Police and army search teams keep asking us for a tracked bomb disposal robot with an arm. Please work one up, for about 30 a year. It has to drive down train and bus aisles 450 mm wide, yet cross a 30° bank without rolling over, climb 45° stairs and keep up with someone walking, say 4 km/h. It rides in a van bay 1,000 long, 650 wide and 900 high. Anything taken off for that must come off by hand, and there's a rack for loose pieces up to 1.2 m. 150 kg is the limit for their ramps.

The arm must hold 20 kg at full stretch, at least 1.5 m past the robot's front on level ground, and lift 80 kg hung within half a metre of its shoulder. It should reach 2.3 m above the floor and grip things up to 250 mm wide. Teams swap tools, so the hand has to meet ISO 9409-1-50-4-M6. The operator needs to see ahead, behind, at the gripper, and over the whole scene from above. The stop button must hold everything still on a slope without losing the picture.

It should do five hours of mixed work on the BB-2590 packs they already carry (112 x 62 x 127 mm, 28.8 V, 294 Wh), outdoors at IP65 and from -20 to 60 °C. We have our own mills, lathes, sheet metal and welding, printers and an electronics bench, and the usual outside firms for castings, mouldings, rubber, forgings, extrusions, gears and coatings.

## Design

**Narrow in an aisle, broad on a bank**

With the arm folded low I estimate the centre of mass at 350 mm high. A rigid robot 400 wide would roll over at atan(200/350) = 30°, which leaves no margin on the bank. So the width changes under power, from 400 to 680. At 680 the angle is atan(340/350) = 44°.

The hull is 204 wide. On each side an 18 mm 7075 carrier holds two tracks and slides on two hollow 30 mm rods. Left and right rods are staggered in height, so they pass each other. Half of 172 kg, 215 mm out from the outer bush, bends each rod to about 39 MPa. A Tr16x4 screw moves each carrier by 140 mm. Its lead angle of 5° makes it self-locking. Dragging half the robot sideways at a friction of 1 takes 845 N. Drawing in from full width, the bushes add about 1,100 N at a friction of 0.1, so the drive needs part of its 2,500 N peak there, above the 1,500 N that it gives lastingly.

**Four flippers and no main track**

Long main tracks with flippers outside them are the usual answer for stairs. At 76 mm a track, four abreast would leave 96 mm for the hull. I use four triangular tracks instead, each swinging about its own sprocket, with pivots 500 apart. When narrow, their drives slide into tunnels through the hull.

Standing on all four tips takes 422 N x 0.32 m = 135 Nm at each pivot, and standing on two takes 270 Nm. The joint gives 258 Nm lastingly and 484 Nm at peak, so two-legged poses must be short.

A 500 W hub motor sits inside each sprocket, so only power and signals cross the pivot. On 45° the robot needs 172 x 9.81 x sin 45° = 1,193 N. Four motors at 45 Nm on a 148 mm radius give 1,216 N. That barely covers it, and rolling losses come out of the 110 Nm peak. The track is chloroprene round an endless aramid band, with a glass-fibre rod under each rib.

**Reach without a long lever**

From the shoulder, 550 high, the arm reaches 647 to the elbow and 1,413 on to the jaw tips, 2,060 in all. The forearm telescopes by 435 mm. A fixed forearm of equal reach, held level with the hand hanging down from the wrist, would put 80 kg 851 mm from the elbow, which is 668 Nm. Closed, the lever is 416 mm. With the arm's own weight that makes about 380 Nm, inside the elbow's 437.

The inner tube is a 60 mm box with 3 mm walls in an 80 mm one. At full stretch it carries about 300 Nm at the front guide, which is 24 MPa. The upper arm is a 60 x 6 tube and sees about 53 MPa where it leaves its socket. Extending straight up with 80 kg takes about 930 N of the screw's 1,500. Level at full stretch with 20 kg, the guides press with about 6 kN in all, and a friction of 0.2 takes about 1,200 N.

**One joint in five sizes**

Worm drives hold without a brake, but 0.1° of play is 3.6 mm at the gripper. All ten large joints therefore use 160:1 strain wave reducers with their own crossed-roller bearings, frameless motors, spring-applied brakes and hollow shafts.

With 20 kg at full reach, the shoulder needs 400 Nm for the load and about 365 for the arm, against 784 lasting. The elbow needs about 410 of 437, and wrist pitch 129 of 140. That leaves 6% and 8% on estimated weights, so the heat of both motors at 60 °C has to be worked out before release. Wrist yaw needs about 95 of 140 at its worst. The turret, on a 30° slope, needs about 395 of 437. 20 kg gripped 0.3 m off centre takes 59 of the gripper roll's 60 Nm, and the gripper's own off-centre weight has still to be added. Pan and tilt of the mast camera need under 1 Nm of 4. The shoulder's brake holds 8 x 160 = 1,280 Nm. The tilting loads on the reducers' bearings still have to be agreed with their maker.

**Gripping 20 kg, hanging 80**

Two parallelogram fingers are geared together and turned by one actuator. They open to 302 mm. Its lasting 52 Nm on 140 mm links gives 186 N a jaw, which holds 223 N at a friction of 0.6, just over 20 kg. Even the 120 Nm peak would hold only 515 N, so 80 kg can't hang on friction. Each jaw has a notch whose steep front flank hooks a handle. That flank turns 400 N into 230 N of opening force, and the actuator's brake resists about 570 N. On 20 kg the lasting grip has only 14% in hand, which is too little. So for loads above 10 kg the controller has a hard grip: the jaws close at the 120 Nm peak, and the brake, good for 1 x 160 = 160 Nm, then holds them there. That grip bears 515/196 = 2.6 times the weight.

**Leads, packs and a stop that keeps the picture**

Six packs hold 1,764 Wh. At an estimated average of 340 W that is 5.2 hours. Computer, radio and cameras have a supply of their own. The stop button opens the drives' contactor and also their torque-off line, so the brakes fall in while video stays on. Only the mast's pan and tilt have no brake, and rely on friction in their gears.

The arm's lead is 11 mm as far as its fork just past the elbow, and 8 mm from there to the gripper roll. It runs through the hollow joints, coils inside the telescope and passes a slip ring at the endless gripper roll. Camera modules look ahead, behind and along the gripper, and a zoom camera stands on the mast.

**Made thirty times a year**

At this volume most structural pieces are milled from 7075 and 6061, with pocket corners that suit ordinary cutters and threads cut in jigs. Joint housings are turned, with stator and bearing seats cut in one chucking. Nose panels are laser-cut and folded from 5052. The faceted covers are printed in PA12 powder, which needs no tooling for their facets and bosses. The track justifies a mould, at 120 a year. Its guide horns alternate by half a pitch from side to side, so that they leave it.

**Building it and getting at it**

Joints are built on the bench. The hull's walls then close round its guide tubes and tunnels. Floor, tray and nose panels come next, and the deck brings the turret joint. Carriers, flippers and arm follow, with the arm's leads threaded bare and given their plugs afterwards. A flipper comes off with one hand nut and a lock pin. The forearm leaves its hub after three star nuts and two plugs, and the mast after one knob and one plug. The antenna beside the mast unscrews by hand. Lifting out the front packs and their hatch opens the way to the fuses.

**Checked against the brief**

- 450 mm aisle: met, 400 with the mast on.
- 30° bank: to be tested; 44° calculated at full width.
- 45° stairs: to be tested; lasting pull has almost no margin. If the motors overheat, their 36:1 gear must become 42:1, which still gives 4.2 km/h. Flat tracks end 393 mm behind the middle, so the robot would tip back at atan(393/350) = 48°. It must climb with the rear flippers laid back, and its balance on the steps has to be calculated.
- 4 km/h: met, 4.9 on the level.
- Van bay: to be tested; I estimate 880 x 562 x 787 with forearm, mast and antenna off. The loose pieces are about 1 m long with the wrist folded.
- 150 kg: to be tested on the scales; 143 calculated for the ramp. My estimate by groups is 172 kg, of which flippers and carriers are 74, so the whole robot is too heavy for it. Forearm, mast and the front three packs come off before the ramp, not just for the van. The forearm is 22 kg (tubes, saddle and screw 9, wrist 10, gripper 3) and a lift for two, the mast is 3 and the packs are 4: 172 - 22 - 3 - 4 = 143. The 7 kg in hand are for leads and errors in the estimate; what the scales still show above 150 must come out of the flippers and carriers. On three packs the controller holds the drives to 30 A.
- 20 kg at full stretch: reach met, about 1.7 m past the laid-down front flippers. Stability to be tested, as the load is about 85% of what would tip it. Tracked lifting machines keep to 75%, so with 20 kg held out level the controller stops the telescope at 1.5 m: 85 x 1.5/1.7 = 75%. That just keeps the 1.5 m but not the full stretch, so this stays open: either the buyer agrees to 1.5 m, or the front flippers must be longer.
- 80 kg close in: to be tested.
- 2.3 m high: met, 2.61. 250 mm grip: met, 302.
- Tool flange and four views: met, with four M6 on a 50 mm circle, and cameras at both ends, on the hand and on the mast.
- Stop on a slope: to be tested, above all the mast's camera head, which has no brake. If it moves, its two servos need brakes. The track motors' brakes must be specified for at least 1,193 x 0.148/4 = 44 Nm each at the drum.
- IP65 and temperature range: to be tested.
- Five hours: to be tested; 5.2 on paper at 340 W, and fewer in the cold. There the team swaps in six spare packs, kept warm in the van. Twelve hold 3,528 Wh, and five hours take 5 x 340 = 1,700, so they are enough if the cold leaves them half; a run at -20 °C must show that it does.

Three trade-offs remain. The controller keeps loads out of poses that would tip the robot, by stopping the arm at 75% of the tipping load. It also leads the wrist round the mast's camera head. And the ring-shaped servo drives have to be built to order.

design.py (build123d, millimetres) builds the pieces and their assembly, and ends with product, the parts list, where each made piece names the folder of its shop programs. Its other words: bodies: what moves as one, the first standing still; joins: how the copies of a body hold; joints: a tree, each at 0 in the pose drawn; stops: copies that meet at the end of a range; loops: pins that close a linkage; couples: gears, screws, belts and cables; springs: their two ends; cables: drawn only; order: each copy with the way it comes from, and how far; show: about six seconds of the product at work; yearly: how many are made in a year; spec: the ratings, loads, sizes and flows of such a product; drives: what moves each axis; tools: tool points with their payload; tolerances: datums, sizes and fits that matter, by piece. Part 1 of 5:

FILE: design.py
"""Tracked bomb disposal robot: four flippers, variable width, seven-axis arm, camera mast. It faces -y; its left is +x."""

import functools
import math
from types import SimpleNamespace

from build123d import *


# ---- Running gear
AXLE_HEIGHT, AXLE_Y = 160, 250
WIDTH, WIDTH_MIN, WIDTH_MAX = 640, 400, 680
TRACK_WIDTH, TRACK_RIB, TRACK_BODY, TRACK_TOOTH = 76, 6, 8, 4
TRACK_CORD, TRACK_CORD_AT = (32, 1), 2  # as wide as the wheels; its middle lies so deep under the roots of the teeth
TRACK_ROD, TRACK_ROD_AT = 4, 4.2  # a cross rod on the cord under each rib
HORN, HORN_ROOT, HORN_TIP, HORN_LEAN = 14, (11.6, 20), (6.4, 10), 1  # a guide horn's height; its length and thickness at root and tip
TRACK_INNER = WIDTH / 2 - TRACK_WIDTH
SPROCKET_R, SPROCKET_TEETH, WHEEL_WIDTH, SPROCKET_WEB = AXLE_HEIGHT - TRACK_RIB - TRACK_BODY, 36, 32, 6
TRACK_LANE = WHEEL_WIDTH / 2 + 0.5
ROLLER_R, ROLLER_AXLE, ROLLER_THROW, PLATE_GAP = 32, 20, 4, 36
TENSION_PIN, TENSION_PIN_AT, TENSION_TURN = 4, 5.5, 75
KNEE, TIP = (143, ROLLER_R + TRACK_TOOTH - SPROCKET_R), (258, 189)
FRONT_RUN, FRONT_SLOPE = math.dist(KNEE, TIP), math.degrees(math.atan2(TIP[1] - KNEE[1], TIP[0] - KNEE[0]))
SPACERS_AT, SPACER_D = (85, 225), 14  # along the front run
INNER_PLATE, OUTER_PLATE, PLATE_END_R = 10, 6, 19
COUPLING_FLANGE, STUB_D, STUB_THREAD, DRIVE_PIN, DRIVE_PIN_PCD = 10, 40, 30, 10, 70
DRIVE_PIN_ANGLES = (45, 135, 235, 305)  # uneven, so that a flipper goes on one way only
TRACK_PLUG_AT, TRACK_PLUG_SEAT, TRACK_PLUG_D, TRACK_PLUG_NOSE, TRACK_LEAD_HOLE = (0, 33), 12, 18, (14, 8), 9
LOCK_PIN, LOCK_PIN_AT, NUT_LOBE, NUT_HOLLOW = 5, 71, (34, 8), (41, 11)
NUT_SEAL, NUT_SEAL_GROOVE = (45, 3), (4, 2.4)
HUB_MOTOR_D, HUB_MOTOR_PCD, HUB_MOTOR_LENGTH, SPROCKET_PCD = 170, 130, 44, 186

# ---- Hull; its side is drawn with x along the robot and y up from the axles
HULL_INNER, HULL_WALL, SKIN, SKIN_BEND = 92, 10, 4, 5
FLOOR, WALL_POCKET = 6, 7  # the floor is a skid plate
HULL_HALF = HULL_INNER + HULL_WALL
HULL_END, HULL_BOTTOM, HULL_TOP, LOW_BEVEL, HIGH_BEVEL = 385, -100, 203, 45, 35
DECK, DECK_END = 12, HULL_END - HIGH_BEVEL
DECK_TOP = AXLE_HEIGHT + HULL_TOP + DECK
SEAM_X = HULL_INNER + HULL_WALL / 2
FLOOR_SCREWS, DECK_SCREWS, NOSE_SCREWS = (-320, -190, -65, 65, 190, 320), (-335, -308, -282, -118, -92, 0, 110, 220, 335), (-35, 55, 145)
TUNNEL_D, TUNNEL_WALL, TUNNEL_SPIGOT, TUNNEL_SEAT, TUNNEL_CABLES_X, TUNNEL_CABLES_UP = 160, 3, 158.5, 5, (-22, 22), 35
TUNNEL_LEAD_SLANT, PIVOT_SPOUT = 35, -110  # a pivot's lead slants down into its tunnel; its plug points down, and a little toward the flipper
MAIN_LEAD, THIN_LEAD, MAIN_GROMMET, THIN_GROMMET, LEAD_SOCKET = 11, 8, 20, 16, 16  # the leads over their jackets
SILL, SILL_SCREWS = [(0, 0), (15, 0), (15, 10), (-7, 10), (-8.5, 8.5)], [(-30, 8), (30, 8)]
LAMP_HEIGHT, SOCKET_AT, SWITCH_AT, PANEL_HOLE, TOW_HEIGHT = 95, (52, 146), (-52, 146), 22, -20  # socket, switch and towing bow
BOW_D, BOW_SPAN, BOW_HEIGHT, BOW_BEND = 12, 150, 42, 18
TRAY_Y, TRAY, TRAY_POCKET, TRAY_SCREWS = 83, 10, 6, (-50, 0, 140, 335)
HATCH, HATCH_PLUG, HATCH_PLUG_X, HATCH_SEAT, HATCH_OPENING = (139, 191), 122, -3, 5, (156, 166)
HATCH_SCREWS, HATCH_NOTCH, HATCH_NOTCH_AT = [(64, -89), (64, 89)], (30, 94), (69, 34)
PACK, PACK_X, PACK_PITCH, PACK_PLUG_X = (112, 62, 127), -5, 64, 34  # BB-2590 battery
STRAP, STRAP_LOOP, PACK_PAD, PACK_PAD_X = (20, 0.8, 60), 16, (34, 170, 26), -42
BAYS_Y, BAY, LID, LID_HEIGHT, LID_TOP, LID_FOAM, LID_GAP = (28, 242), (140, 192), (184, 212), 26, 6, 3, 2
LID_SCREWS, LID_FITTING = [(x, y) for x in (-83, 83) for y in (-60, 60)], (26, -64)
POWER_BOARD, BOARD_Y, BOARD_STANDOFF = (160, 190), 22, 10
SHELF, SHELF_POST, SHELF_POSTS = (164, 194, 3), 60, [(x, y) for x in (-85, 85) for y in (-84, 84)]
BOARD_SCREWS = [(x, y) for x in (-75, 0, 75) for y in (-90, 0, 90)]
BATTERY_PLUGS = [(56, 78 - 15 * k) for k in range(6)]
DRIVE_ROWS = {"rear left flipper": 78, "rear right flipper": 62, "left width": 46, "right width": 32, "turret": -46, "front left flipper": -62, "front right flipper": -78}
DRIVE_PLUG_X, BUS_PLUG_X, RESISTOR_ROW = -46, -67, 16
DRIVE_FUSE_X = DRIVE_PLUG_X + 19.5
PACK_FUSES, DRIVE_FUSES, RESISTOR_FUSE = [(x - 17.5, y) for x, y in BATTERY_PLUGS], [(DRIVE_FUSE_X, y) for y in DRIVE_ROWS.values()], (DRIVE_FUSE_X, RESISTOR_ROW)
COMPUTER, COMPUTER_GAP = (112, 90, 34), 3
CONTACTOR, CONTACTOR_Y, RESISTOR, RESISTOR_Y = (70, 36, 36), -135, (130, 200, 15), 215

# ---- Width mechanism and lead screws
ROD_D, ROD_BORE, ROD_SEAT, ROD_LENGTH, ROD_X, ROD_Y = 30, 18, 28, 262, 143, 35
ROD_PIN, ROD_PIN_BEYOND = (8, 50), 22  # the cross pin through each rod's seat; its tip lies so far beyond the rod's axis
OWN_RODS, OTHER_RODS = [(-ROD_X, -ROD_Y), (ROD_X, ROD_Y)], [(ROD_X, -ROD_Y), (-ROD_X, ROD_Y)]
GUIDE_D, GUIDE_SPIGOT, BUSH_D, BUSH_LENGTH, BUSH_SPAN, ROD_WIPER = 46, 42, 36, 20, 93, 5
CARRIER, CARRIER_BOSS, CARRIER_HALF_HEIGHT = 18, 25, 62
WIDTH_SCREW_AT, WIDTH_CABLE_AT = (-16, 0), (34, -22)
WIDTH_COIL, WIDTH_COIL_AT = 34, (31, -20)  # the motor's coiled lead, 32 across, draws back through this hole into the pod
SCREW_D, SCREW_LEAD, NUT_D, NUT_PCD, NUT_NOSE, NUT_FLANGE = 16, 4, 30, 40, 12, 8  # Tr16x4
NUT_RECESS, SCREW_SLEEVE = (24, 4), (31.2, 28.3)
SCREW_COVER, SCREW_COVER_SEAT, SCREW_COVER_COLLAR, SCREW_COVER_RECESS = 45, 1.5, 7, 8
SCREW_BEARING_AT, GEARMOTOR_FLANGE, GEARMOTOR_PCD, GEARMOTOR_LENGTH = 4, 56, 64, 62
POD, POD_SCREWS = (104, 120, 75), [(x, y) for x in (-40, 40) for y in (-48, 48)]

# ---- Rotary joints round hat-type strain wave reducers of size 45 to 20. Lengths run back from the output face
BEARINGS = {"6805": (25, 37, 7), "6803": (17, 26, 5), "6804": (20, 32, 7), "6201": (12, 32, 10)}
JOURNAL_RELIEF = (1, 0.2)  # the width and depth of the groove at a bearing's shoulder
JOINT_RATIO, JOINT_EFFICIENCY, JOINT_PILOT, BRAKE_LENGTH, DRIVE_AT, DRIVE_BOARD = 160, 0.7, 3, 12, 21, 1.6
COVER_LENGTH, COVER_END, COVER_WALL, COVER_PLAY, COVER_SKIRT, COVER_SCREW_AT, COVER_BOSS = 33, 1.5, 2.75, 0.1, 14, 9, 0.8
COVER_BLANK, COVER_EDGE, COVER_PAD, COVER_SKIN = 5, 2.5, 8, 1.5  # a cover is turned so much over the housing's diameter; the chamfer at its end; the width of a screw's pad; its wall between the pads
COVER_SEAL, COVER_GLAND = 2.5, (3.4, 2)  # the O-ring's cord; its groove's width, and the gap that it is squeezed into
PLUG_AT, LEAD_PLANE, TUBE_BUSH, COLLAR = 15.5, 26.5, {18: 15, 12: 10}, (6.5, 1.5)  # plug and slack turn lie so far behind the housing
PLUG_SIZES = {20: (25, 17, 24, 16), 12: (16, 14, 16, 9)}  # by the hole in the cover: the head's diameter and height, the spout's length, the socket's depth
SHAFT_SEALS, OUTPUT_SEAL_AT = {25: ((25, 35, 4), (22, 28, 4)), 17: ((17, 25, 3), (14, 20, 3))}, 3.5  # by the shaft: the lip seals in the housing and in the reducer's output
SLIP_RING, SLIP_RING_FEET, SLIP_RING_HUB, SLIP_RING_SEAT, SLIP_RING_ROOM = (66, 14), 2, 14, 10, 10  # the roll joint's cover is longer by this room
FUSE_HOLDER, FUSE_HOLDER_AT = (20, 10, 12), 52


def joint_sizes(**sizes):
    j = SimpleNamespace(**sizes)
    j.shaft, j.race, j.race_width = BEARINGS[j.bearing]
    j.seat_bore, j.flat = j.race + 0.02, j.shaft / 2 - 1.2  # the outer rings stand still, and slide into H7 seats
    j.stator_at = j.back + j.race_width + 1
    j.end = j.stator_at + j.stator_length + 4
    j.length = j.end + COVER_LENGTH + SLIP_RING_ROOM * (j.frame == 20)
    j.seal, j.output_seal = SHAFT_SEALS[j.shaft]
    j.rear_pcd, j.room = j.body - 16, j.body - 2 * COVER_WALL
    j.spigot, j.groove = j.room - 2 * COVER_PLAY, j.room - 2 * COVER_GLAND[1]
    j.dowel, (j.plug, j.core, j.lead_hole) = j.ring_m, (20, 4, 12) if j.tube > 12 else (12, 2.5, 10)
    j.dowel_depth = 1.5 * j.dowel
    j.rated = min(round(j.torque * JOINT_RATIO * JOINT_EFFICIENCY), j.mean)
    return j


# Joints of one frame share shaft, cable tube and encoders. torque is what the motor gives lastingly; mean and peak are the reducer's greatest mean and repeated peak torques.
JOINT = {
    45: joint_sizes(frame=40, ring=190, ring_pcd=178, ring_m=6, ring_count=16, ring_screw=50, seat=164, out=155, out_pcd=130, out_m=8, pilot=70, front=22, back=53, flange=8, cup=113, body=158, stator=135, gap=98,
                    stator_length=39, hub=32, bearing="6805", tube=18, brake=100, torque=7, mean=819, peak=1147, hold=8, amps=25, motor="135x25", grams=(3130, 3200, 600, 1280, 440, 660, 150)),
    40: joint_sizes(frame=40, ring=170, ring_pcd=158, ring_m=6, ring_count=12, ring_screw=50, seat=144, out=135, out_pcd=118, out_m=8, pilot=60, front=22, back=53, flange=8, cup=100, body=138, stator=115, gap=72,
                    stator_length=39, hub=32, bearing="6805", tube=18, brake=90, torque=3.9, mean=586, peak=841, hold=6, amps=25, motor="115x25", grams=(2300, 2350, 450, 830, 240, 520, 150)),
    32: joint_sizes(frame=32, ring=142, ring_pcd=132, ring_m=5, ring_count=12, ring_screw=45, seat=118, out=110, out_pcd=96, out_m=6, pilot=50, front=20, back=44, flange=7, cup=80, body=110, stator=85, gap=52,
                    stator_length=33, hub=32, bearing="6805", tube=18, brake=76, torque=2.3, mean=281, peak=484, hold=3.5, amps=12, motor="85x23", grams=(1300, 1380, 260, 430, 120, 330, 75)),
    25: joint_sizes(frame=25, ring=110, ring_pcd=102, ring_m=4, ring_count=12, ring_screw=35, seat=92, out=84, out_pcd=72, out_m=5, pilot=40, front=17, back=38, flange=6, cup=60, body=92, stator=70, gap=42,
                    stator_length=27, hub=21, bearing="6803", tube=12, brake=64, torque=1.25, mean=140, peak=229, hold=2, amps=12, motor="70x18", grams=(570, 630, 110, 260, 80, 210, 60)),
    20: joint_sizes(frame=20, ring=90, ring_pcd=82, ring_m=4, ring_count=8, ring_screw=35, seat=74, out=66, out_pcd=56, out_m=4, pilot=30, front=16, back=34, flange=6, cup=46, body=74, stator=50, gap=30,
                    stator_length=23, hub=21, bearing="6803", tube=12, brake=52, torque=0.54, mean=64, peak=120, hold=1, amps=12, motor="50x14", grams=(340, 400, 70, 105, 30, 130, 50)),
}
HEAVY, BIG, MID, LIGHT, SMALL = JOINT.values()
CLOCK = {"turret": 90, "shoulder": -90, "elbow": 60, "wrist pitch": 135, "wrist yaw": 135, "gripper roll": 135}  # where each joint's plug and dowel point, on its seat
OUTPUT_DOWEL_AT, BRANCH_FUSES = 67.5, (90, -90)  # the fuses of the wrist and of the extension motor, in the elbow

# ---- Turret and arm
TURRET_Y, TURRET_R, TURRET_BASE, TURRET_COVER = -200, 120, 18, 50
TURRET_Z = DECK_TOP - DECK + BIG.front
TURRET_COVER_SCREWS = [(-85, -35), (80, 60), (-20, 95)]
GUSSET, GUSSETS_Y, GUSSET_FOOT_SCREWS, GUSSET_BACK_SCREWS = (100, 44, 16), (-21, 21), (45, 76), (12, 34)
SHOULDER, SHOULDER_LEAN = (-8, -245, 550), 19
CHEEK, CHEEK_R, CHEEK_SCREWS, MAST_PLATE_SCREWS = 20, 102, (-100, -76, -36, 36), (-72, -50, 50, 72)
CHEEK_FOOT = TURRET_Z + TURRET_BASE - SHOULDER[2]
ELBOW_AT, FOREARM_RISE = (635, -125), 5  # along the upper arm's tube, and ahead of it
ARM_TUBE, ARM_WALL, ARM_TUBE_Z, ARM_TUBE_FROM, ARM_TUBE_TO, SOCKET, SOCKET_DEPTH = 60, 6, 43, 85, 570, 76, 80
SOCKET_TOP, ROOT_PLATE = ARM_TUBE_Z + SOCKET / 2, 24
SHELL = 3
SHOULDER_COVER_SCREWS, ELBOW_COVER_SCREWS = [(x, y) for x in (95, 152) for y in (-28, 28)], [(x, y) for x in (548, 570) for y in (-28, 28)]
ELBOW_FRONT_SCREW, FOREARM_SIDE_SCREW = [(570, -59)], [(56, 150)]
# The forearm has x forward from the elbow, y up and z away from the elbow's output face
FOREARM_Y, FOREARM_Z, FOREARM_FROM, FOREARM_TO, OUTER_TUBE, INNER_TUBE, BOX_WALL = 125, 57, -332, 338, 80, 60, 3
SADDLE_LENGTH, SADDLE_WALL, SADDLE_CAP = 180, 13, 6
ELBOW_HUB, ELBOW_HUB_SEAT, SADDLE_WEB, SADDLE_HOLE, SADDLE_STUD = 14, 5.5, 12, 34, (10, 40)
HUB_PCD, HUB_PIN_ANGLES, HUB_STUD_ANGLES = 82, (90, 205, 335), (30, 150, 270)  # the pins are uneven, so that the forearm goes on one way only
SADDLE_SCREWS = [(x, s * (OUTER_TUBE + SADDLE_WALL) / 2) for x in (-75, 0, 75) for s in (-1, 1)]
INNER_LENGTH, STROKE, EXTENDED, SLEEVE, SLEEVE_FLANGE, NUT_BLOCK, END_PLUG, PLUG_PINS = 590, 435, 12, 40, 6, 30, 15, (-21, 21)
GUIDE_RELIEF, GUIDE_RELIEF_DEPTH = 1.5, 12  # the front guide stands so far off the inner tube, to this depth in the outer tube's mouth
WRIST_NECK, WRIST_PLUG, PITCH_FACE, YAW_AHEAD, YAW_FACE, ROLL_AHEAD, WRIST_PLATE, WRIST_SEAT = 72, 45, 58, 120, 62, 170, 10, 13
NECK_R, NECK_SEAT, NECK_FLANGE = 64, 16, 12
PITCH_PLATE, PITCH_FILLET = 13, 7  # the pitch bracket's side, and the round in which the yaw's seat leaves it
WRIST_R, WRIST_HUB_R, ROLL_R, ROLL_HUB_R, ROLL_CABLE_AT, GRIPPER_CAMERA_AT = 59, 43, 49, 35, (88, -7), 136
NECK_WINDOW, NECK_BUNG, LOAD_SENSOR, SENSOR_BASE, SENSOR_TURN = (26, 44, 9), 8, 18, 6, 22.5
TOOL_FLANGE, TOOL_PCD, TOOL_PIN, TOOL_PIN_DEPTH, TOOL_RECESS, GRIPPER_FLANGE = 63, 50, 6, 9, 2, 8.5  # ISO 9409-1-50-4-M6
YAW_RANGE, YAW_OVERRUN, YAW_STOP_R, YAW_STOP_ANGLE, YAW_STOP_PIN = 90, 3, 66, 15, 10
# The gripper has y forward from its flange
JAW_GEAR_MODULE, JAW_GEAR_TEETH, JAW_GEAR_WIDTH, JAW_GEAR_PCD, JAW_BACKLASH = 2, 24, 14, 30, 0.12
JAW_GEAR_HUB, JAW_GEAR_FACE = 40, 13  # the crank sits on a hub, so that the link beside it swings clear over the teeth
CRANK_AT, FOLLOWER_OFFSET, LINK, LINK_THICK, JAW_SHUT, JAW_OPEN = (JAW_GEAR_MODULE * JAW_GEAR_TEETH / 2, 55), (30, -20), 140, 9.6, -5, 82
GRIPPER_FLOOR, LINK_Z, JAW_HALF, JAW_LENGTH, PAD, JAW_ACTUATOR_PCD, COWL_SCREWS = (-15.5, -5.5), 10.6, 10.4, 56, 3, 70, (-28, 28)
JAW_ACTUATOR_NOSE, JAW_ACTUATOR_BODY = (80, 18), (90, 88)
JAW_ACTUATOR_PILOT, JAW_ACTUATOR_THREAD = (48, 3), 12  # its pilot takes the gears' thrust, and its screws the torque
JAW_NOTCH, NOTCH_DEPTH, HOOK_ANGLE, PAD_LENGTH, PADS_AT = (11, 43), 14, 60, 10, (4, 49)
PIVOT, PIVOT_SUNK, IDLER_SUNK, BUSH_SEAT, LINK_BUSH = 10, 6, 4, 12, 9
JAW_FACE = CRANK_AT[0] + LINK * math.sin(math.radians(JAW_SHUT)) - PAD

# ---- Cameras and mast
CAMERA_BOX, CAMERA_ROOM, WINDOW, LAMP_BOARD, LAMP_BOARD_Z, LAMPS_X = (116, 52, 30), (98, 31), 3, (70, 30), 22, (18, 27)
WINDOW_REBATE, WINDOW_FOAM, LAMP_PLUG_AT = (103, 35, 1), 1.5, (-15.5, -6)
WINDOW_SCREWS, LAMP_SCREWS, CAMERA_SCREWS = [(x, y) for x in (-50, 0, 50) for y in (-20, 20)], [(-29, -10), (29, -10)], (-53, 53)
MAST_X, MAST_PLATE, MAST_FOOT_Z, MAST_FOOT, ANTENNA_AT, ANTENNA_ARM = -161, 12, 635, (76, 64, 70), (16, 100), (30, 18)
MAST_FOOT_SCREWS = [(x, z) for x in (-30, 30) for z in (12, 40)]
MAST_Y = SHOULDER[1] + CHEEK_R - MAST_FOOT[1] / 2
MAST_TUBE, MAST_WALL, MAST_TOP, PAN_D, PAN_LENGTH, TILT_HEIGHT, YOKE_X, YOKE = 45, 2.5, 1215, 72, 140, 175, 23, 8
SERVO_D, SERVO_LENGTH, SERVO_PCD, SERVO_OUT_PCD, SERVO_NOSE = 56, 50, 65, 30, 9
MAST_KNOB_AT, RADIO, RADIO_AT, MAST_SOCKET_AT = 45, (112, 50, 26), (-135, 552), (-180, 545)
NETWORK, NETWORK_AT = (112, 32, 24), (-78, 552)
HEAD, HEAD_FLOOR, HEAD_LID, HEAD_ROOM_AT, HEAD_OPENING = (51, 112, 76), 6.5, 3, 2.75, (93.5, 54)
HEAD_SCREWS, ZOOM_SCREWS = [(x, s * y) for x, y in ((-51, 14), (44, 33)) for s in (-1, 1)], [(-28, 0), (12, 0)]

PITCH = {3: 0.5, 4: 0.7, 5: 0.8, 6: 1, 8: 1.25, 10: 1.5, 12: 1.75}
CLEAR = {3: 3.4, 4: 4.5, 5: 5.5, 6: 6.6, 8: 9}
HEAD_ROOM = {3: 6.5, 4: 8, 5: 9.5, 6: 11, 8: 14.5}
ORIGIN = [(0, 0)]
ADD, CUT = Mode.ADD, Mode.SUBTRACT


# ---------------------------------------------------------------- sketches and features

def polar(r, angle, at=(0, 0)):
    return (at[0] + r * math.cos(math.radians(angle)), at[1] + r * math.sin(math.radians(angle)))


def circle_of(pcd, count, start=0, at=(0, 0)):
    return [polar(pcd / 2, start + k * 360 / count, at) for k in range(count)]


def ring_holes(j, at=(0, 0), clock=0):
    return circle_of(j.ring_pcd, j.ring_count, clock + 180 / j.ring_count, at)


def output_dowel(j):
    return [polar(j.out_pcd / 2, OUTPUT_DOWEL_AT)]


def face_at(origin, outward, x_dir=None):
    """The plane of a face, with its z pointing out of the piece."""
    return Plane(origin, x_dir=x_dir or ((0, 1, 0) if outward[0] else (1, 0, 0)), z_dir=outward)


def wrap(*circles):
    """The outline that a band takes round circles (x, y, r), listed anticlockwise. A negative r is a hollow corner."""
    pairs = list(zip(circles, circles[1:] + circles[:1]))
    out = [math.degrees(math.atan2(b[1] - a[1], b[0] - a[0]) - math.acos((a[2] - b[2]) / math.dist(a[:2], b[:2]))) for a, b in pairs]
    edges = []
    for (a, b), before, after in zip(pairs, out[-1:] + out, out):
        sweep = (after - before) % 360 if a[2] > 0 else -((before - after) % 360)
        edges.append(Edge.make_three_point_arc(*(polar(a[2], before + sweep * k / 2, a) for k in range(3))))
        edges.append(Edge.make_line(polar(a[2], after, a), polar(b[2], after, b)))
    return Face(Wire(edges))


def polygon(points, radius=0):
    face = Face(Wire.make_polygon(points))
    return face.fillet_2d(radius, face.vertices()) if radius else face


def oblong(width, height, radius=0, at=(0, 0)):
    return polygon([(at[0] + x * width / 2, at[1] + y * height / 2) for x, y in ((-1, -1), (1, -1), (1, 1), (-1, 1))], radius)


def arc_slot(at, r, start, end, width):
    """A slot with round ends that runs round a point."""
    half, middle = width / 2, (start + end) / 2
    sides = [Edge.make_three_point_arc(*(polar(r + s * half, a, at) for a in (start, middle, end))) for s in (-1, 1)]
    ends = [Edge.make_three_point_arc(polar(r - half, a, at), polar(half, a + turn, polar(r, a, at)), polar(r + half, a, at)) for a, turn in ((start, -90), (end, 90))]
    return Face(Wire(sides + ends))


def slab(outline, z0, z1, mode=ADD, plane=Plane.XY):
    """Extrudes an outline, or a list of them, from z0 to z1 of the plane."""
    faces = [plane.offset(z0) * face for face in (outline if isinstance(outline, list) else [outline])]
    extrude(faces, z1 - z0, dir=plane.z_dir, mode=mode)


def rounds(points, d, z0, z1, mode=CUT, plane=Plane.XY):
    """Holes, or with ADD round bosses."""
    slab([Face(Wire.make_circle(d / 2, Plane((*p, 0)))) for p in points], z0, z1, mode, plane)


def turned(*corners, mode=ADD, at=ORIGIN, plane=Plane.XY):
    """Revolves a section given as corners (diameter, z) or (diameter, z, chamfer)."""
    spots, points = [Vector(c[0] / 2, 0, c[1]) for c in corners], []
    for k, (corner, spot) in enumerate(zip(corners, spots)):
        sides = (spots[k - 1], spots[(k + 1) % len(spots)])
        points += [spot + (side - spot).normalized() * corner[2] for side in sides] if len(corner) > 2 else [spot]
    solid = Solid.revolve(Face(Wire.make_polygon(points)), 360, Axis.Z)
    add([plane.location * Pos(*p) * solid for p in at], mode=mode)


def sleeve(outer, inner, z0, z1, chamfer=0.3):
    turned((inner, z0, chamfer), (outer, z0, chamfer), (outer, z1, chamfer), (inner, z1, chamfer))


def seats(points, d, mouth, floor, plane=Plane.XY):
    """Bores that fit, with a lead-in at the mouth."""
    inward = math.copysign(0.5, floor - mouth)
    turned((0, mouth), (d + 1, mouth), (d, mouth + inward), (d, floor), (0, floor), mode=CUT, at=points, plane=plane)


def tapped(points, m, mouth, end, plane=Plane.XY):
    """Blind threads from mouth to end; the tap drill goes three pitches further."""
    core, way = round(m - PITCH[m], 1), math.copysign(1, end - mouth)
    floor = end + way * 3 * PITCH[m]
    turned((0, mouth), (m, mouth), (m, end), (core, end), (core, floor), (0, floor + way * 0.182 * core), mode=CUT, at=points, plane=plane)


def drilled(points, d, mouth, floor, plane=Plane.XY):
    turned((0, mouth), (d, mouth), (d, floor), (0, floor + math.copysign(0.182 * d, floor - mouth)), mode=CUT, at=points, plane=plane)


def counterbored(points, m, head_side, head_seat, far_side, plane=Plane.XY):
    rounds(points, CLEAR[m], head_seat, far_side, plane=plane)
    rounds(points, HEAD_ROOM[m], head_seat, head_side, plane=plane)


def joint_seat(j, mouth, far_side, clock, at=(0, 0), plane=Plane.XY):
    """Where a joint's fixed ring sits: its pilot bore, its threads and the hole for its dowel."""
    seats([at], j.seat, mouth, far_side, plane)
    rounds(ring_holes(j, at, clock), j.ring_m, mouth, far_side, plane=plane)
    rounds([polar(j.ring_pcd / 2, clock, at)], j.dowel + 0.1, mouth, far_side, plane=plane)


def joint_flange(j, head_seat, thickness, recess=JOINT_PILOT + 0.5):
    """What lies on a joint's output: pilot recess, cable hole, dowel hole and eight screw holes."""
    seats(ORIGIN, j.pilot, 0, recess)
    rounds(ORIGIN, j.tube + 2, 0, thickness)
    rounds(output_dowel(j), j.dowel + 0.1, 0, thickness)
    counterbored(circle_of(j.out_pcd, 8), j.out_m, thickness, head_seat, 0)


def screw_seat(at=(0, 0)):
    """The seat of a lead screw's 6201 bearing, and the threads for its gearmotor."""
    seats([at], BEARINGS["6201"][1] - 0.01, CARRIER_BOSS, SCREW_BEARING_AT)
    rounds([at], 24, 0, SCREW_BEARING_AT)
    tapped(circle_of(GEARMOTOR_PCD, 4, 45, at), 4, CARRIER_BOSS, CARRIER_BOSS - 10)


def bevelled(points, z0, z1, bevel, inset=0):
    """A faceted prism whose upper edge is bevelled; inset gives the room inside a shell of that wall."""
    def wire(z, less):
        lines = [(Vector(*a), (Vector(*b) - Vector(*a)).normalized()) for a, b in zip(points, points[1:] + points[:1])]
        normals = [Vector(-way.Y, way.X) for _, way in lines]
        return Wire.make_polygon([spot + (n + m) * (less / (1 + n.dot(m))) + Vector(0, 0, z) for (spot, _), n, m in zip(lines, normals, normals[-1:] + normals)])
    return Solid.make_loft([wire(z0 - inset, inset), wire(z1 - bevel - 0.4 * inset, inset), wire(z1 - inset, bevel + 0.4 * inset)], ruled=True)


# ---------------------------------------------------------------- rotary joint: the output face is z = 0, and the joint lies below it

SIDES = [face_at((0, 0, 0), way) for way in ((1, 0, 0), (-1, 0, 0), (0, 1, 0), (0, -1, 0))]
COVER_SIDES = SIDES[2:]


def side_point(side, z):
    """The point at height z in the middle of an upright face."""
    return [(0, z * side.y_dir.Z)]


def make_joint_housing(size):
    j = JOINT[size]
    nose, wall, skirt, groove = JOINT_PILOT - j.back, 1 - j.stator_at, COVER_SKIRT - j.end, COVER_GLAND[0] - j.end
    seal, boss = j.seal[1], nose + j.seal[2] + 0.5
    with BuildPart() as part:  # the boss on its nose takes the shaft's lip seal; the bearing plate closes the groove of the cover's O-ring
        turned((j.race - 4, nose), (seal, nose), (seal, boss, 0.5), (seal + 8, boss, 0.5), (seal + 8, nose),
               (j.cup - 6.04, nose, 0.5), (j.cup - 6.04, -j.back), (j.ring, -j.back, 0.5), (j.ring, -j.back - j.flange, 0.5), (j.body, -j.back - j.flange),
               (j.body, skirt), (j.spigot, skirt), (j.spigot, groove), (j.groove, groove), (j.groove, -j.end), (j.stator, -j.end, 0.5), (j.stator, -j.stator_at), (j.stator - 5, -j.stator_at),
               (j.stator - 5, wall), (j.seat_bore, wall, 0.5), (j.seat_bore, wall + j.race_width), (j.race - 4, wall + j.race_width))
        rounds(ring_holes(j), CLEAR[j.ring_m], -j.back, -j.back - j.flange)
        tapped(circle_of(j.rear_pcd, 4, 45), 3, -j.end, 9 - j.end)
        for side in COVER_SIDES:
            tapped(side_point(side, COVER_SCREW_AT - j.end), 3, j.spigot / 2, j.spigot / 2 - 5.4, side)
    return part.part


def shaft_flats(j):
    """From and to of the flats that drive the wave generator and the brake disc."""
    return [(-19, -8), (-j.end - 18, -j.end - 5)]


def shaft_shoulders(j):
    """The shoulders of the rear and the front bearing."""
    return 4 - j.end, 1 - j.stator_at


def plain_shaft(size):
    """A rotor shaft before its reliefs and flats."""
    j = JOINT[size]
    (rear, front), tail, bore, bush = shaft_shoulders(j), -j.end - 18, j.tube + 0.5, TUBE_BUSH[j.tube]
    nose, journal, shoulder, stub = j.shaft - 1.47, j.shaft + 0.005, j.shaft + 2.5, j.shaft - 1.04  # the journals are k5
    tip, inner_land, land = -OUTPUT_SEAL_AT - 0.5, j.output_seal[0] - 0.05, j.shaft - 0.08
    with BuildPart() as part:  # a lip seal runs on each land, before and behind the wave generator
        turned((bore, tip), (inner_land, tip, 0.3), (inner_land, -8), (nose, -8, 0.4), (nose, -20), (land, -20, 0.3), (land, front + j.race_width + 0.5), (journal, front + j.race_width), (journal, front),
               (shoulder, front), (shoulder, front - 3), (j.hub + 3, front - 3), (j.hub + 3, front - 5), (j.hub - 0.05, front - 5), (j.hub - 0.05, rear + 3, 0.4), (shoulder, rear + 3),
               (shoulder, rear), (journal, rear), (journal, rear - j.race_width + 0.3), (stub, rear - j.race_width - 0.3), (stub, tail, 0.4), (j.tube + 1, tail, 0.3),
               (j.tube + 1, tail + bush), (bore, tail + bush))
    return part.part


def make_rotor_shaft(size):
    j, (width, depth) = JOINT[size], JOURNAL_RELIEF
    root, above = j.shaft - 2 * depth, j.shaft + 1
    with BuildPart() as part:
        add(plain_shaft(size))
        for z, outward in zip(shaft_shoulders(j), (-width, width)):
            turned((root, z), (above, z), (above, z + outward), (root, z + outward), mode=CUT)
        for z0, z1 in shaft_flats(j):
            slab(oblong(4, j.shaft, at=(j.flat + 2, 0)), z0, z1, CUT)
    return part.part


def make_shaft_seal(shaft, seat, width):
    with BuildPart() as part:  # its back lies on z = 0, and its lip faces the grease
        turned((shaft + 1, 0), (seat + 0.2, 0, 0.3), (seat + 0.2, width), (seat - 1.6, width), (seat - 1.6, 1), (shaft + 2.6, 1), (shaft + 1.6, width - 0.3), (shaft - 0.3, width - 0.3), (shaft - 0.3, width - 1))
    return part.part


def make_tube_bush(tube):
    return make_ring(tube + 1.05, tube + 0.1, 0, TUBE_BUSH[tube])


def make_bearing_plate(size):
    j = JOINT[size]
    top, back = 4 - j.end, -j.end - 4
    with BuildPart() as part:
        turned((j.seat_bore, top, 0.5), (j.race + 6, top), (j.race + 6, top - 1), (j.stator - 0.04, top - 1, 0.5), (j.stator - 0.04, -j.end), (j.spigot, -j.end), (j.spigot, back, 0.5),
               (j.race - 4, back), (j.race - 4, top - j.race_width - 0.1), (j.seat_bore, top - j.race_width - 0.1))
        rounds(circle_of(j.rear_pcd, 4, 45), CLEAR[3], -j.end, back)
        rounds([(1.5 - j.stator / 2, 0)], j.lead_hole, top, back)  # the stator's three leads and its thermistor's, with their plug
    return part.part


def make_cable_tube(size):
    j = JOINT[size]
    end, journal, neck = 0.5 - j.end - DRIVE_AT, j.tube - 0.05, j.tube - 0.15
    with BuildPart() as part:  # the rear half is the journal: anodised, it has 0.075 of play in the pressed bush
        turned((j.tube - 2, JOINT_PILOT), (neck, JOINT_PILOT, 0.2), (neck, end / 2 + 0.1), (journal, end / 2), (journal, end, 0.3), (j.tube - 2, end))
    return part.part


def make_lead_collar(tube):
    length, head = COLLAR
    with BuildPart() as part:  # z = 0 is the tube's mouth
        turned((0, -length), (tube - 1.1, -length, 1.2), (tube - 1.1, 0), (tube - 0.5, 0), (tube - 0.5, head, 0.5), (0, head))
    return part.part


def cover_cup(size):
    """A joint's cover as it leaves the lathe. The O-ring seals in its bore, behind a lead-in."""
    j = JOINT[size]
    rim, floor, outside = COVER_SKIRT - j.end, COVER_END - j.length, j.body + COVER_BLANK
    with BuildPart() as part:
        turned((0, floor), (j.room, floor), (j.room, rim - 2), (j.room + 1.6, rim), (outside, rim), (outside, -j.length, COVER_BLANK / 2 + COVER_EDGE), (0, -j.length))
    return part.part


def make_joint_cover(size):
    j = JOINT[size]
    skin, plug, pad, body = j.body / 2 + COVER_BOSS, PLUG_SIZES[j.plug][0] / 2, COVER_PAD / 2, (0, 0, j.room / 2 + COVER_SKIN)
    flat = skin - 1
    with BuildPart() as part:  # three flat pads run along it: one for the plug and two for the screws
        add(cover_cup(size))
        slab(wrap((flat, -plug, 1), (flat, plug, 1), body, (pad, flat, 1), (-pad, flat, 1), body, (-pad, -flat, 1), (pad, -flat, 1), body), -j.length, COVER_SKIRT - j.end, Mode.INTERSECT)
        rounds([(0, -j.end - PLUG_AT)], j.plug, j.body / 4, skin, plane=Plane.YZ)
        for side in COVER_SIDES:
            rounds(side_point(side, COVER_SCREW_AT - j.end), CLEAR[3], j.body / 4, skin, plane=side)
    return part.part


def make_joint_plug(hole):
    d, height, spout, _ = PLUG_SIZES[hole]
    wall = COVER_BOSS + COVER_WALL + 0.5
    with BuildPart() as part:  # z = 0 lies on the cover; the lead leaves along x
        turned((0, -wall - hole / 2 + 0.5), (hole - 2, -wall - hole / 2 + 0.5, 0.6), (hole - 2, -wall), (hole + 0.4, -wall, 0.6), (hole + 0.4, 0), (d, 0), (d, height, 1), (0, height))
        rounds([(0, height / 2)], height - 3, 0, spout, ADD, Plane.YZ)
    return part.part


def make_reducer_output(size):
    j = JOINT[size]
    race, seal, boss = -(j.front + j.back - 4) / 2, j.output_seal[1], -OUTPUT_SEAL_AT - j.output_seal[2]
    with BuildPart() as part:
        turned((j.tube + 0.1, JOINT_PILOT), (j.pilot - 0.04, JOINT_PILOT, 0.5), (j.pilot - 0.04, 0), (j.out, 0), (j.out, race + 2), (j.out + 4, race), (j.out, race - 2), (j.out, 4 - j.back),
               (j.cup + 0.4, 4 - j.back), (j.cup + 0.4, -5), (seal + 5, -5), (seal + 5, boss), (seal, boss), (seal, -OUTPUT_SEAL_AT), (j.tube + 0.1, -OUTPUT_SEAL_AT))
        rounds(circle_of(j.out_pcd, 8), j.out_m, 0, -2 * j.out_m - 4)
        rounds(output_dowel(j), j.dowel + 0.02, 0, -j.dowel_depth)
    return part.part


def make_reducer_ring(size):
    j = JOINT[size]
    race, hat, bore = -(j.front + j.back - 4) / 2, 3.8 - j.back, j.out + 0.1
    with BuildPart() as part:
        turned((bore, JOINT_PILOT - j.front), (j.seat - 0.04, JOINT_PILOT - j.front, 0.5), (j.seat - 0.04, -j.front), (j.ring, -j.front), (j.ring, -j.back), (j.cup - 6, -j.back), (j.cup - 6, hat),
               (j.cup - 2, hat), (j.cup - 2, -7), (j.cup, -7), (j.cup, hat), (bore, hat), (bore, race - 2), (bore + 4, race), (bore, race + 2))
        rounds(ring_holes(j), CLEAR[j.ring_m], -j.front, -j.back)
        rounds([(j.ring_pcd / 2, 0)], j.dowel - 0.02, -j.front, -j.front - j.dowel - 2)
    return part.part


def make_ring(outer, inner, z0, z1):
    with BuildPart() as part:
        turned((inner, z0), (outer, z0), (outer, z1), (inner, z1))
    return part.part


def make_wave_generator(size):
    j = JOINT[size]
    with BuildPart() as part:
        turned((j.shaft - 1.5, -20), (j.cup - 2.2, -20), (j.cup - 2.2, -8), (j.shaft - 1.5, -8))
        slab(oblong(2, 10, at=(j.flat + 1.03, 0)), -18, -8)
    return part.part


def make_stator(size):
    j = JOINT[size]
    return make_ring(j.stator - 0.05, j.gap + 1, -j.stator_at - j.stator_length, -j.stator_at)


def make_rotor(size):
    j = JOINT[size]
    return make_ring(j.gap, j.hub, 4 - j.stator_at - j.stator_length, -4 - j.stator_at)


def make_brake(size):
    j = JOINT[size]
    top, ear = -j.end - 4, wrap((j.rear_pcd / 2, 0, 4), (j.brake / 2 - 12, 0, 7))
    with BuildPart() as part:  # it stands on four ears, and the stator's leads pass between two of them
        turned((j.shaft + 6, top - 3), (j.brake, top - 3), (j.brake, top - BRAKE_LENGTH), (j.shaft + 6, top - BRAKE_LENGTH))
        slab([Rot(0, 0, 45 + 90 * k) * ear for k in range(4)], top, top - 3)
        rounds(ORIGIN, j.brake - 8, top, top - 3)
        rounds(circle_of(j.rear_pcd, 4, 45), CLEAR[3], top, top - 3)
    return part.part


def make_brake_disc(size):
    j = JOINT[size]
    top = -j.end - 4.5
    with BuildPart() as part:
        turned((j.shaft - 1, top), (j.brake - 9, top), (j.brake - 9, top - 2.3), (j.shaft + 5, top - 2.3), (j.shaft + 5, top - 11.7), (j.shaft - 1, top - 11.7))
        slab(oblong(1.2, 9, at=(j.flat + 0.63, 0)), top - 11.7, top - 2)
    return part.part


def make_motor_encoder(size):
    j = JOINT[size]
    return make_ring(j.shaft + 18, j.shaft - 0.9, -j.end - 18, -j.end - 16.4)


def make_output_encoder(size):
    j = JOINT[size]
    return make_ring(j.shaft + 6, j.tube + 0.02, 0.5 - j.end - DRIVE_AT, -j.end - 18.7)


def drive_sockets(j):
    """The radii of a drive's socket for the stator, and of that for the lead that goes on through the joint."""
    return max(j.stator / 2 - 1.5, j.brake / 2 + 3.5), j.rear_pcd / 2 - 6


def make_servo_drive(size):
    j = JOINT[size]
    top, back, posts, (stator, onward) = -j.end - DRIVE_AT, -j.end - DRIVE_AT - DRIVE_BOARD, circle_of(j.rear_pcd, 4, 45), drive_sockets(j)
    plug, socket = [(0, -j.end - PLUG_AT)], j.plug + 2
    mouth = math.sqrt((j.room / 2 - 0.5) ** 2 - (socket / 2) ** 2)
    with BuildPart() as part:
        turned((j.tube + 3, top), (j.room - 1.5, top), (j.room - 1.5, back), (j.tube + 3, back))
        slab(oblong(10, socket, at=(mouth + 5, 0)), top, back, CUT)
        rounds(posts, 5.5, -j.end - 7, top, ADD)
        rounds(plug, socket, max(mouth - PLUG_SIZES[j.plug][3], j.brake / 2 + 0.3), mouth, ADD, Plane.YZ)
        rounds(plug, j.plug - 1.9, j.room / 2 - j.plug / 2 - 0.2, mouth, plane=Plane.YZ)
        slab(oblong(5.5, 16, at=(-stator, 0)), top, top + 6)  # the stator's socket
        if size != 20:
            slab(oblong(8, 12, at=(-onward, 0)), back, back - 7)
        rounds(posts, CLEAR[3], -j.end - 7, back)
    return part.part


SLIP_RING_AT = -SMALL.end - DRIVE_AT - DRIVE_BOARD


def make_slip_ring_stator():
    (d, length), top, posts = SLIP_RING, SLIP_RING_AT - SLIP_RING_FEET, circle_of(SMALL.rear_pcd, 4, 45)
    with BuildPart() as part:  # it stands on the drive's four posts, and shares their screws
        turned((SLIP_RING_HUB + 0.2, top), (d, top), (d, top - length, 1), (SLIP_RING_HUB + 0.2, top - length))
        rounds(posts, 6, top, SLIP_RING_AT, ADD)
        counterbored(posts, 3, top - length, SLIP_RING_AT - SLIP_RING_SEAT, SLIP_RING_AT)
    return part.part


def make_slip_ring_rotor():
    end, back = 0.5 - SMALL.end - DRIVE_AT, SLIP_RING_AT - SLIP_RING_FEET - SLIP_RING[1]
    with BuildPart() as part:
        turned((7, end + 6), (SMALL.tube - 2.05, end + 6), (SMALL.tube - 2.05, end), (SLIP_RING_HUB, end), (SLIP_RING_HUB, back), (7, back))
    return part.part


def make_fuse_holder():
    length, width, height = FUSE_HOLDER
    with BuildPart() as part:  # the fuse pulls out along y
        slab(oblong(length, width, 1), 0, height)
        slab(oblong(11, 6, at=(0, width / 2 + 3)), height / 2 - 2, height / 2 + 2)
    return part.part


# ---------------------------------------------------------------- standard parts

SCREW_HEADS = {"ISO4762": {3: (5.5, 3, 2.5), 4: (7, 4, 3), 5: (8.5, 5, 4), 6: (10, 6, 5), 8: (13, 8, 6)},
               "ISO7380": {3: (5.7, 1.65, 2), 4: (7.6, 2.2, 2.5), 5: (9.5, 2.75, 3), 6: (10.5, 3.3, 4), 8: (14, 4.4, 5)}}


def hexagon(across_flats):
    return polygon(circle_of(across_flats / math.cos(math.pi / 6), 6))


def make_screw(standard, m, length):
    d, height, key = SCREW_HEADS[standard][m]
    head = [(d, height, m / 10)] if standard == "ISO4762" else [(d, 0.15 * height), (0.9 * d, 0.4 * height), (0.55 * d, height)]
    with BuildPart() as part:
        turned((0, -length), (m, -length, m / 10), (m, 0), (d, 0), *head, (0, height))
        slab(hexagon(key), height, 0.45 * height, CUT)
    return part.part


def make_shoulder_screw(length):
    with BuildPart() as part:  # ISO 7379, 10 with M8, its thread cut to 9; z = 0 is the shoulder's end
        turned((0, -9), (8, -9, 0.6), (8, 0), (9.96, 0), (9.96, length), (16, length), (16, length + 7, 0.6), (0, length + 7))
        slab(hexagon(5), length + 7, length + 3, CUT)
    return part.part


def make_thumb_screw():
    with BuildPart() as part:  # its knurl stands clear above the lid's hood
        turned((0, -12), (5, -12, 0.5), (5, 0), (10, 0), (10, LID_HEIGHT - 2), (20, LID_HEIGHT - 2, 0.5), (20, LID_HEIGHT + 4, 0.5), (0, LID_HEIGHT + 4))
    return part.part


def make_pin(d, length):
    with BuildPart() as part:
        turned((0, 0), (d, 0, d / 10), (d, length, d / 10), (0, length))
    return part.part


def make_rod(d, length):
    with BuildPart() as part:
        turned((0, -length), (d, -length, d / 10), (d, 0, d / 10), (0, 0))
    return part.part


def make_thin_nut():
    with BuildPart() as part:
        slab(hexagon(18), 0, 6)
        rounds(ORIGIN, 12, 0, 6)
    return part.part


def make_o_ring(bore, cord):
    with BuildPart() as part:
        Torus((bore + cord) / 2, cord / 2)
    return part.part


def make_race(number, outer):
    d, outside, width = BEARINGS[number]
    split = d + 0.32 * (outside - d)
    seat, track = (outside, split + 0.1) if outer else (d, split)
    with BuildPart() as part:  # its corners clear the radius at a shoulder
        turned((seat, 0, 0.3), (track, 0), (track, width), (seat, width, 0.3))
    return part.part


def make_grommet(hole, wall, lead):
    with BuildPart() as part:  # z = 0 is the wall's outer face; it is slit, and goes round its lead after the plug has passed the hole
        turned((lead, 2, 0.5), (hole + 5, 2, 1), (hole + 5, 0), (hole, 0), (hole, -wall), (hole + 2, -wall), (hole - 1, -wall - 1.5), (lead, -wall - 1.5, 0.5))
    return part.part


def make_tunnel_grommet():
    hole, wall = MAIN_GROMMET, TUNNEL_WALL
    with BuildPart() as part:  # z = 0 is the tunnel's outer face; it is slit, and its lead comes in from the side of x
        turned((0, 2), (hole + 5, 2, 1), (hole + 5, 0), (hole, 0), (hole, -wall), (hole + 2, -wall), (hole - 1, -wall - 1.5), (0, -wall - 1.5))
        rounds(ORIGIN, MAIN_LEAD, -hole, hole, plane=Plane.XY.offset(-wall / 2).rotated((0, TUNNEL_LEAD_SLANT, 0)))
    return part.part


def make_lead_socket():
    with BuildPart() as part:  # z = 0 is the wall's outer face
        turned((0, -10), (LEAD_SOCKET, -10, 0.8), (LEAD_SOCKET, 0), (20, 0), (20, 3), (14, 3), (14, 12, 0.5), (0, 12))
    return part.part


def make_lead_plug():
    with BuildPart() as part:  # z as its socket
        turned((0, 12), (14, 12), (14, 4), (18, 4, 0.5), (18, 22), (10, 34), (0, 34))
    return part.part


def star(lobe, hollow):
    """The outline of a grip with six lobes, from the distance and radius of a lobe and of a hollow."""
    return wrap(*[c for k in range(6) for c in ((*polar(lobe[0], 60 * k), lobe[1]), (*polar(hollow[0], 60 * k + 30), -hollow[1]))])


def make_star_knob():
    with BuildPart() as part:  # z = 0 is the shoulder behind its dog point
        turned((0, -4), (5.5, -4, 0.5), (5.5, 0), (8, 0), (8, 30), (16, 30), (16, 42), (0, 42))
        slab(star((15, 5), (21, 5)), 42, 54)
    return part.part


def make_star_nut():
    with BuildPart() as part:
        turned((0, 0), (22, 0, 0.5), (22, 18), (0, 18))
        slab(star((19, 6), (26, 6)), 18, 30)
        rounds(ORIGIN, SADDLE_STUD[0], 0, 22)
    return part.part


def make_spacer_post():
    with BuildPart() as part:  # z = 0 is the shoulder under its stud
        slab(hexagon(7), -SHELF_POST, 0)
        turned((0, 0), (4, 0), (4, 8, 0.4), (0, 8))
        rounds(ORIGIN, 4, -SHELF_POST, 10 - SHELF_POST)
    return part.part


def make_cable_grommet():
    hole = BIG.tube + 2
    with BuildPart() as part:  # z = 0 is the flange's outer face
        turned((hole - 6, 2, 0.8), (hole + 5, 2, 1), (hole + 5, 0), (hole + 0.4, 0), (hole + 0.4, -8, 0.8), (hole - 6, -8))
    return part.part


def make_block(width, depth, height, radius=1):
    with BuildPart() as part:
        slab(oblong(width, depth, radius), 0, height)
    return part.part


# ---------------------------------------------------------------- hull

NOSE = [(HULL_END - LOW_BEVEL, HULL_BOTTOM), (HULL_END, HULL_BOTTOM + LOW_BEVEL), (HULL_END, HULL_TOP - HIGH_BEVEL), (DECK_END, HULL_TOP)]
HIGH_BEVEL_FACE = Plane((0, HULL_END - HIGH_BEVEL / 2 - 2, HULL_TOP - HIGH_BEVEL / 2 + 2), x_dir=(1, 0, 0), z_dir=(0, 1, 1)).offset(SKIN)
NOSE_FACE = Plane((0, HULL_END + SKIN, 0), x_dir=(-1, 0, 0), z_dir=(0, 1, 0))
BOW_FEET = [(-BOW_SPAN / 2, 0), (BOW_SPAN / 2, 0)]

SILL_FACES = [Plane((0, *NOSE[0]), x_dir=(1, 0, 0), z_dir=(0, -1, 1)), Plane((0, *NOSE[3]), x_dir=(-1, 0, 0), z_dir=(0, -1, -1))]


def make_hull_side(hand):
    with BuildPart() as part:
        slab(polygon(NOSE + [(-x, y) for x, y in NOSE[::-1]], SKIN_BEND + 1), 0, HULL_WALL)
        pockets = [oblong(160, 78, 11, (x, 142)) for x in (-258, -86, 86, 258)] + [oblong(28, 150, 11, (x, 20)) for x in (-354, 354)]
        slab(pockets + [oblong(216, 46, 11, (0, -57)), oblong(70, 100, 11, (-80, 26)), oblong(56, 100, 11, (82, 26)), oblong(78, 42, 11, (4, 55))], 0, WALL_POCKET, CUT)
        axles = [(-AXLE_Y, 0), (AXLE_Y, 0)]
        seats(axles, TUNNEL_SPIGOT + 0.2, 0, TUNNEL_SEAT)
        rounds(axles, TUNNEL_D - 2 * TUNNEL_WALL, 0, HULL_WALL)
        seats(OWN_RODS + OTHER_RODS, GUIDE_SPIGOT, 0, HULL_WALL)
        seats([WIDTH_SCREW_AT], NUT_D, 0, HULL_WALL)
        rounds(circle_of(NUT_PCD, 4, 45, WIDTH_SCREW_AT), 5, 0, HULL_WALL)
        rounds([WIDTH_CABLE_AT], THIN_GROMMET, 0, HULL_WALL)
        rounds([(hand * x, TRAY_Y + TRAY / 2) for x in TRAY_SCREWS], CLEAR[4], 0, HULL_WALL)
        mid = HULL_WALL / 2
        tapped([(x, mid) for x in FLOOR_SCREWS], 4, 0, -10, face_at((0, HULL_BOTTOM, 0), (0, -1, 0)))
        tapped([(hand * x, -mid) for x in DECK_SCREWS], 5, 0, -12, face_at((0, HULL_TOP, 0), (0, 1, 0)))
        for s in (-1, 1):
            tapped([(y, s * mid) for y in NOSE_SCREWS], 4, 0, -10, face_at((s * HULL_END, 0, 0), (s, 0, 0)))
    return part.part


def make_floor():
    with BuildPart() as part:  # grounded on a stone at 2 g it bears 190 MPa, under half its yield, and gives 1.4
        slab(oblong(2 * HULL_HALF, 2 * (HULL_END - LOW_BEVEL), 2), 0, FLOOR)
        rounds([(x, y) for x in (-SEAM_X, SEAM_X) for y in FLOOR_SCREWS], CLEAR[4], 0, FLOOR)
        rounds([(x, y + at) for size, at in ((CONTACTOR, CONTACTOR_Y), (COMPUTER, 0), (RESISTOR, RESISTOR_Y)) for x, y in box_ears(size)], 3, 0, FLOOR)
    return part.part


def nose_holes():
    """The holes in the nose panel's upright face, seen from outside: (points, diameter)."""
    return [([(x, y) for x in (-SEAM_X, SEAM_X) for y in NOSE_SCREWS] + [(x, LAMP_HEIGHT) for x in CAMERA_SCREWS], CLEAR[4]),
            ([(x, TOW_HEIGHT) for x, _ in BOW_FEET], CLEAR[6]), ([(0, LAMP_HEIGHT)], 12), ([SOCKET_AT, SWITCH_AT], PANEL_HOLE)]


def make_nose_panel():
    with BuildPart() as part:
        with BuildSketch(Plane.YZ):
            with BuildLine():
                path = FilletPolyline(*NOSE, radius=SKIN_BEND)
                offset(path, SKIN, side=Side.RIGHT, kind=Kind.INTERSECTION)
            make_face()
        extrude(amount=HULL_HALF, both=True)
        for points, d in nose_holes():
            rounds(points, d, 0, -SKIN, plane=NOSE_FACE)
        rounds(BOW_FEET, CLEAR[6], 0, -SKIN, plane=HIGH_BEVEL_FACE)
        for face in SILL_FACES:
            rounds(SILL_SCREWS, CLEAR[4], 0, -SKIN, plane=face)
    return part.part


def make_sill():
    with BuildPart() as part:  # it backs the seam of a nose panel with the floor or the deck
        slab(polygon(SILL), 0.1 - HULL_INNER, HULL_INNER - 0.1, ADD, Plane.YZ)
        rounds(SILL_SCREWS, 4, 0, SILL[2][1])
    return part.part


def make_deck():
    with BuildPart() as part:
        slab(oblong(2 * HULL_HALF, 2 * DECK_END, 3), 0, DECK)
        joint_seat(BIG, 0, DECK, CLOCK["turret"], (0, TURRET_Y))
        slab([oblong(*BAY, 7, (0, y)) for y in BAYS_Y], 0, DECK, CUT)
        tapped([(x, y + bay) for bay in BAYS_Y for x, y in LID_SCREWS], 5, DECK, DECK - 7)
        rounds([(x, y) for x in (-SEAM_X, SEAM_X) for y in DECK_SCREWS], CLEAR[5], 0, DECK)
    return part.part


def make_axle_tunnel():
    half, step, bore = HULL_INNER + TUNNEL_SEAT - 0.3, HULL_INNER - 1, TUNNEL_D - 2 * TUNNEL_WALL
    with BuildPart() as part:  # its ends are turned, for the tube as sold is not round enough for the seats
        turned((bore, -half), (TUNNEL_SPIGOT, -half, 0.5), (TUNNEL_SPIGOT, -step), (TUNNEL_D, -step), (TUNNEL_D, step), (TUNNEL_SPIGOT, step), (TUNNEL_SPIGOT, half, 0.5), (bore, half))
        rounds([(0, x) for x in TUNNEL_CABLES_X], MAIN_GROMMET, 0, TUNNEL_D, plane=Plane.YZ)  # leads to the pivots
    return part.part


def make_guide_tube():
    spigot, step = GUIDE_SPIGOT - 0.03, HULL_HALF - BUSH_SPAN
    with BuildPart() as part:
        turned((BUSH_D, HULL_HALF, 0.5), (spigot, HULL_HALF, 0.5), (spigot, HULL_INNER), (GUIDE_D, HULL_INNER, 0.3), (GUIDE_D, -HULL_INNER, 0.3), (spigot, -HULL_INNER), (spigot, -HULL_HALF, 0.5),
               (ROD_D + 4, -HULL_HALF, 0.5), (ROD_D + 4, step), (BUSH_D, step))
    return part.part


def make_guide_bush():
    with BuildPart() as part:  # as sold, with a C10 bore that closes in its seat
        sleeve(BUSH_D + 0.06, ROD_D + 0.15, 0, BUSH_LENGTH, 0.6)
    return part.part


def make_wiper(seat, shaft, length):
    with BuildPart() as part:
        turned((shaft + 2, 0), (seat + 0.3, 0, 0.4), (seat + 0.3, length), (shaft - 0.3, length), (shaft - 0.3, length - 1))
    return part.part


def box_ears(size):
    return [(s * (size[0] / 2 + 7), y) for s in (-1, 1) for y in (8 - size[1] / 2, size[1] / 2 - 8)]


def pack_pockets(middle):
    return [oblong(PACK[0] + 0.6, PACK[1] + 0.6, 6.5, (PACK_X, middle + k * PACK_PITCH)) for k in (-1, 0, 1)]


def make_battery_tray():
    front, rear = BAYS_Y
    first, last = front - BAY[1] / 2 - 12, rear + BAY[1] / 2 + 6
    with BuildPart() as part:  # under the front bay it is open over the power board; the hatch lies on the four corners that are left
        slab(oblong(2 * HULL_INNER - 0.2, last - first, 3, (0, (first + last) / 2)), 0, TRAY)
        slab(pack_pockets(rear), TRAY, TRAY - TRAY_POCKET, CUT)
        slab([oblong(80, 44, 8, (PACK_X, rear + k * PACK_PITCH)) for k in (-1, 0, 1)], 0, TRAY, CUT)
        slab(oblong(HATCH[0] + 0.6, HATCH[1] + 0.6, 7, (0, front)), TRAY, HATCH_SEAT, CUT)
        slab(oblong(HATCH_PLUG + 1, HATCH[1] + 0.6, 6, (HATCH_PLUG_X, front)), 0, HATCH_SEAT, CUT)
        slab(oblong(*HATCH_OPENING, 6, (0, front)), 0, TRAY, CUT)
        rounds([(x, y + front) for x, y in HATCH_SCREWS] + [(x, y + BOARD_Y) for x, y in SHELF_POSTS], 4, 0, TRAY)
        for s in (-1, 1):
            tapped([(y, s * TRAY / 2) for y in TRAY_SCREWS], 4, 0, -8, face_at((s * (HULL_INNER - 0.1), 0, 0), (s, 0, 0)))
    return part.part


def make_tray_hatch():
    with BuildPart() as part:  # it carries the front three packs, and lifts out through their bay, so that fuses and plugs are reached from above
        slab(oblong(*HATCH, 7), HATCH_SEAT, TRAY)
        slab(oblong(HATCH_PLUG, HATCH[1], 6, (HATCH_PLUG_X, 0)), 0, HATCH_SEAT)
        slab(pack_pockets(0), TRAY, TRAY - TRAY_POCKET, CUT)
        slab([oblong(PACK[0] + 0.6, 20, at=(PACK_X, s * HATCH[1] / 2)) for s in (-1, 1)], TRAY, TRAY - TRAY_POCKET, CUT)
        slab(oblong(*HATCH_NOTCH, 7, HATCH_NOTCH_AT), 0, TRAY, CUT)  # the packs' leads stay in it
        rounds(HATCH_SCREWS, CLEAR[4], 0, TRAY)
    return part.part


def make_board_shelf():
    width, length, thick = SHELF
    with BuildPart() as part:  # it hangs from the tray, so that no blow on the floor reaches the board
        slab(oblong(width, length, 3), 0, thick)
        slab([oblong(22, 14, 4, (x - math.copysign(5, x), y)) for x, y in SHELF_POSTS], 0, thick)
        slab([oblong(44, 58, 8, (x, y)) for x in (-37, 37) for y in (-43, 43)], 0, thick, CUT)
        rounds(BOARD_SCREWS, 4.2, 0, thick)  # self-clinching standoffs
        rounds(SHELF_POSTS, CLEAR[4], 0, thick)
    return part.part


def make_battery_lid():
    hood = oblong(BAY[0] + 2 * SHELL, BAY[1] + 2 * SHELL, 12)
    with BuildPart() as part:
        slab(hood, 0, LID_HEIGHT)
        chamfer(part.edges().group_by(Axis.Z)[-1], 5)
        slab(oblong(*LID, 10), 0, 5)
        slab(oblong(*BAY, 9), 0, LID_HEIGHT - LID_TOP, CUT)
        rounds(LID_SCREWS, 10, -LID_GAP, 0, ADD)  # feet that set the gasket's squeeze
        rounds(LID_SCREWS, 5.8, -LID_GAP, 5)
        rounds([LID_FITTING], 12.4, 0, LID_HEIGHT)  # satellite antenna or vent
    return part.part


def make_lid_gasket():
    with BuildPart() as part:
        slab(oblong(*LID, 10), 0, LID_FOAM)
        slab(oblong(*BAY, 9), 0, LID_FOAM, CUT)
        rounds(LID_SCREWS, 10.4, 0, LID_FOAM)
    return part.part


def make_pull_strap():
    width, thick, leg = STRAP
    with BuildPart() as part:  # z = 0 is the pack's top; its ends are stuck to the pack's sides
        slab(oblong(PACK[1] + 2 * thick, STRAP_LOOP + leg + 20, 12 + thick, (0, (STRAP_LOOP - leg - 20) / 2)), -width / 2, width / 2, ADD, Plane.YZ)
        slab(oblong(PACK[1], STRAP_LOOP + leg + 20 - 2 * thick, 12, (0, (STRAP_LOOP - leg - 20) / 2)), -width / 2, width / 2, CUT, Plane.YZ)
        slab(oblong(2 * width, 2 * PACK[1]), -leg, -2 * leg, CUT)
    return part.part


def make_bow_handle():
    with BuildPart() as part:
        with BuildLine(Plane.XZ) as path:
            FilletPolyline((-BOW_SPAN / 2, 0), (-BOW_SPAN / 2, BOW_HEIGHT), (BOW_SPAN / 2, BOW_HEIGHT), (BOW_SPAN / 2, 0), radius=BOW_BEND)
        with BuildSketch(Plane((-BOW_SPAN / 2, 0, 0))):
            Circle(BOW_D / 2)
        sweep(path=path.line)
        tapped(BOW_FEET, 6, 0, 12)
    return part.part
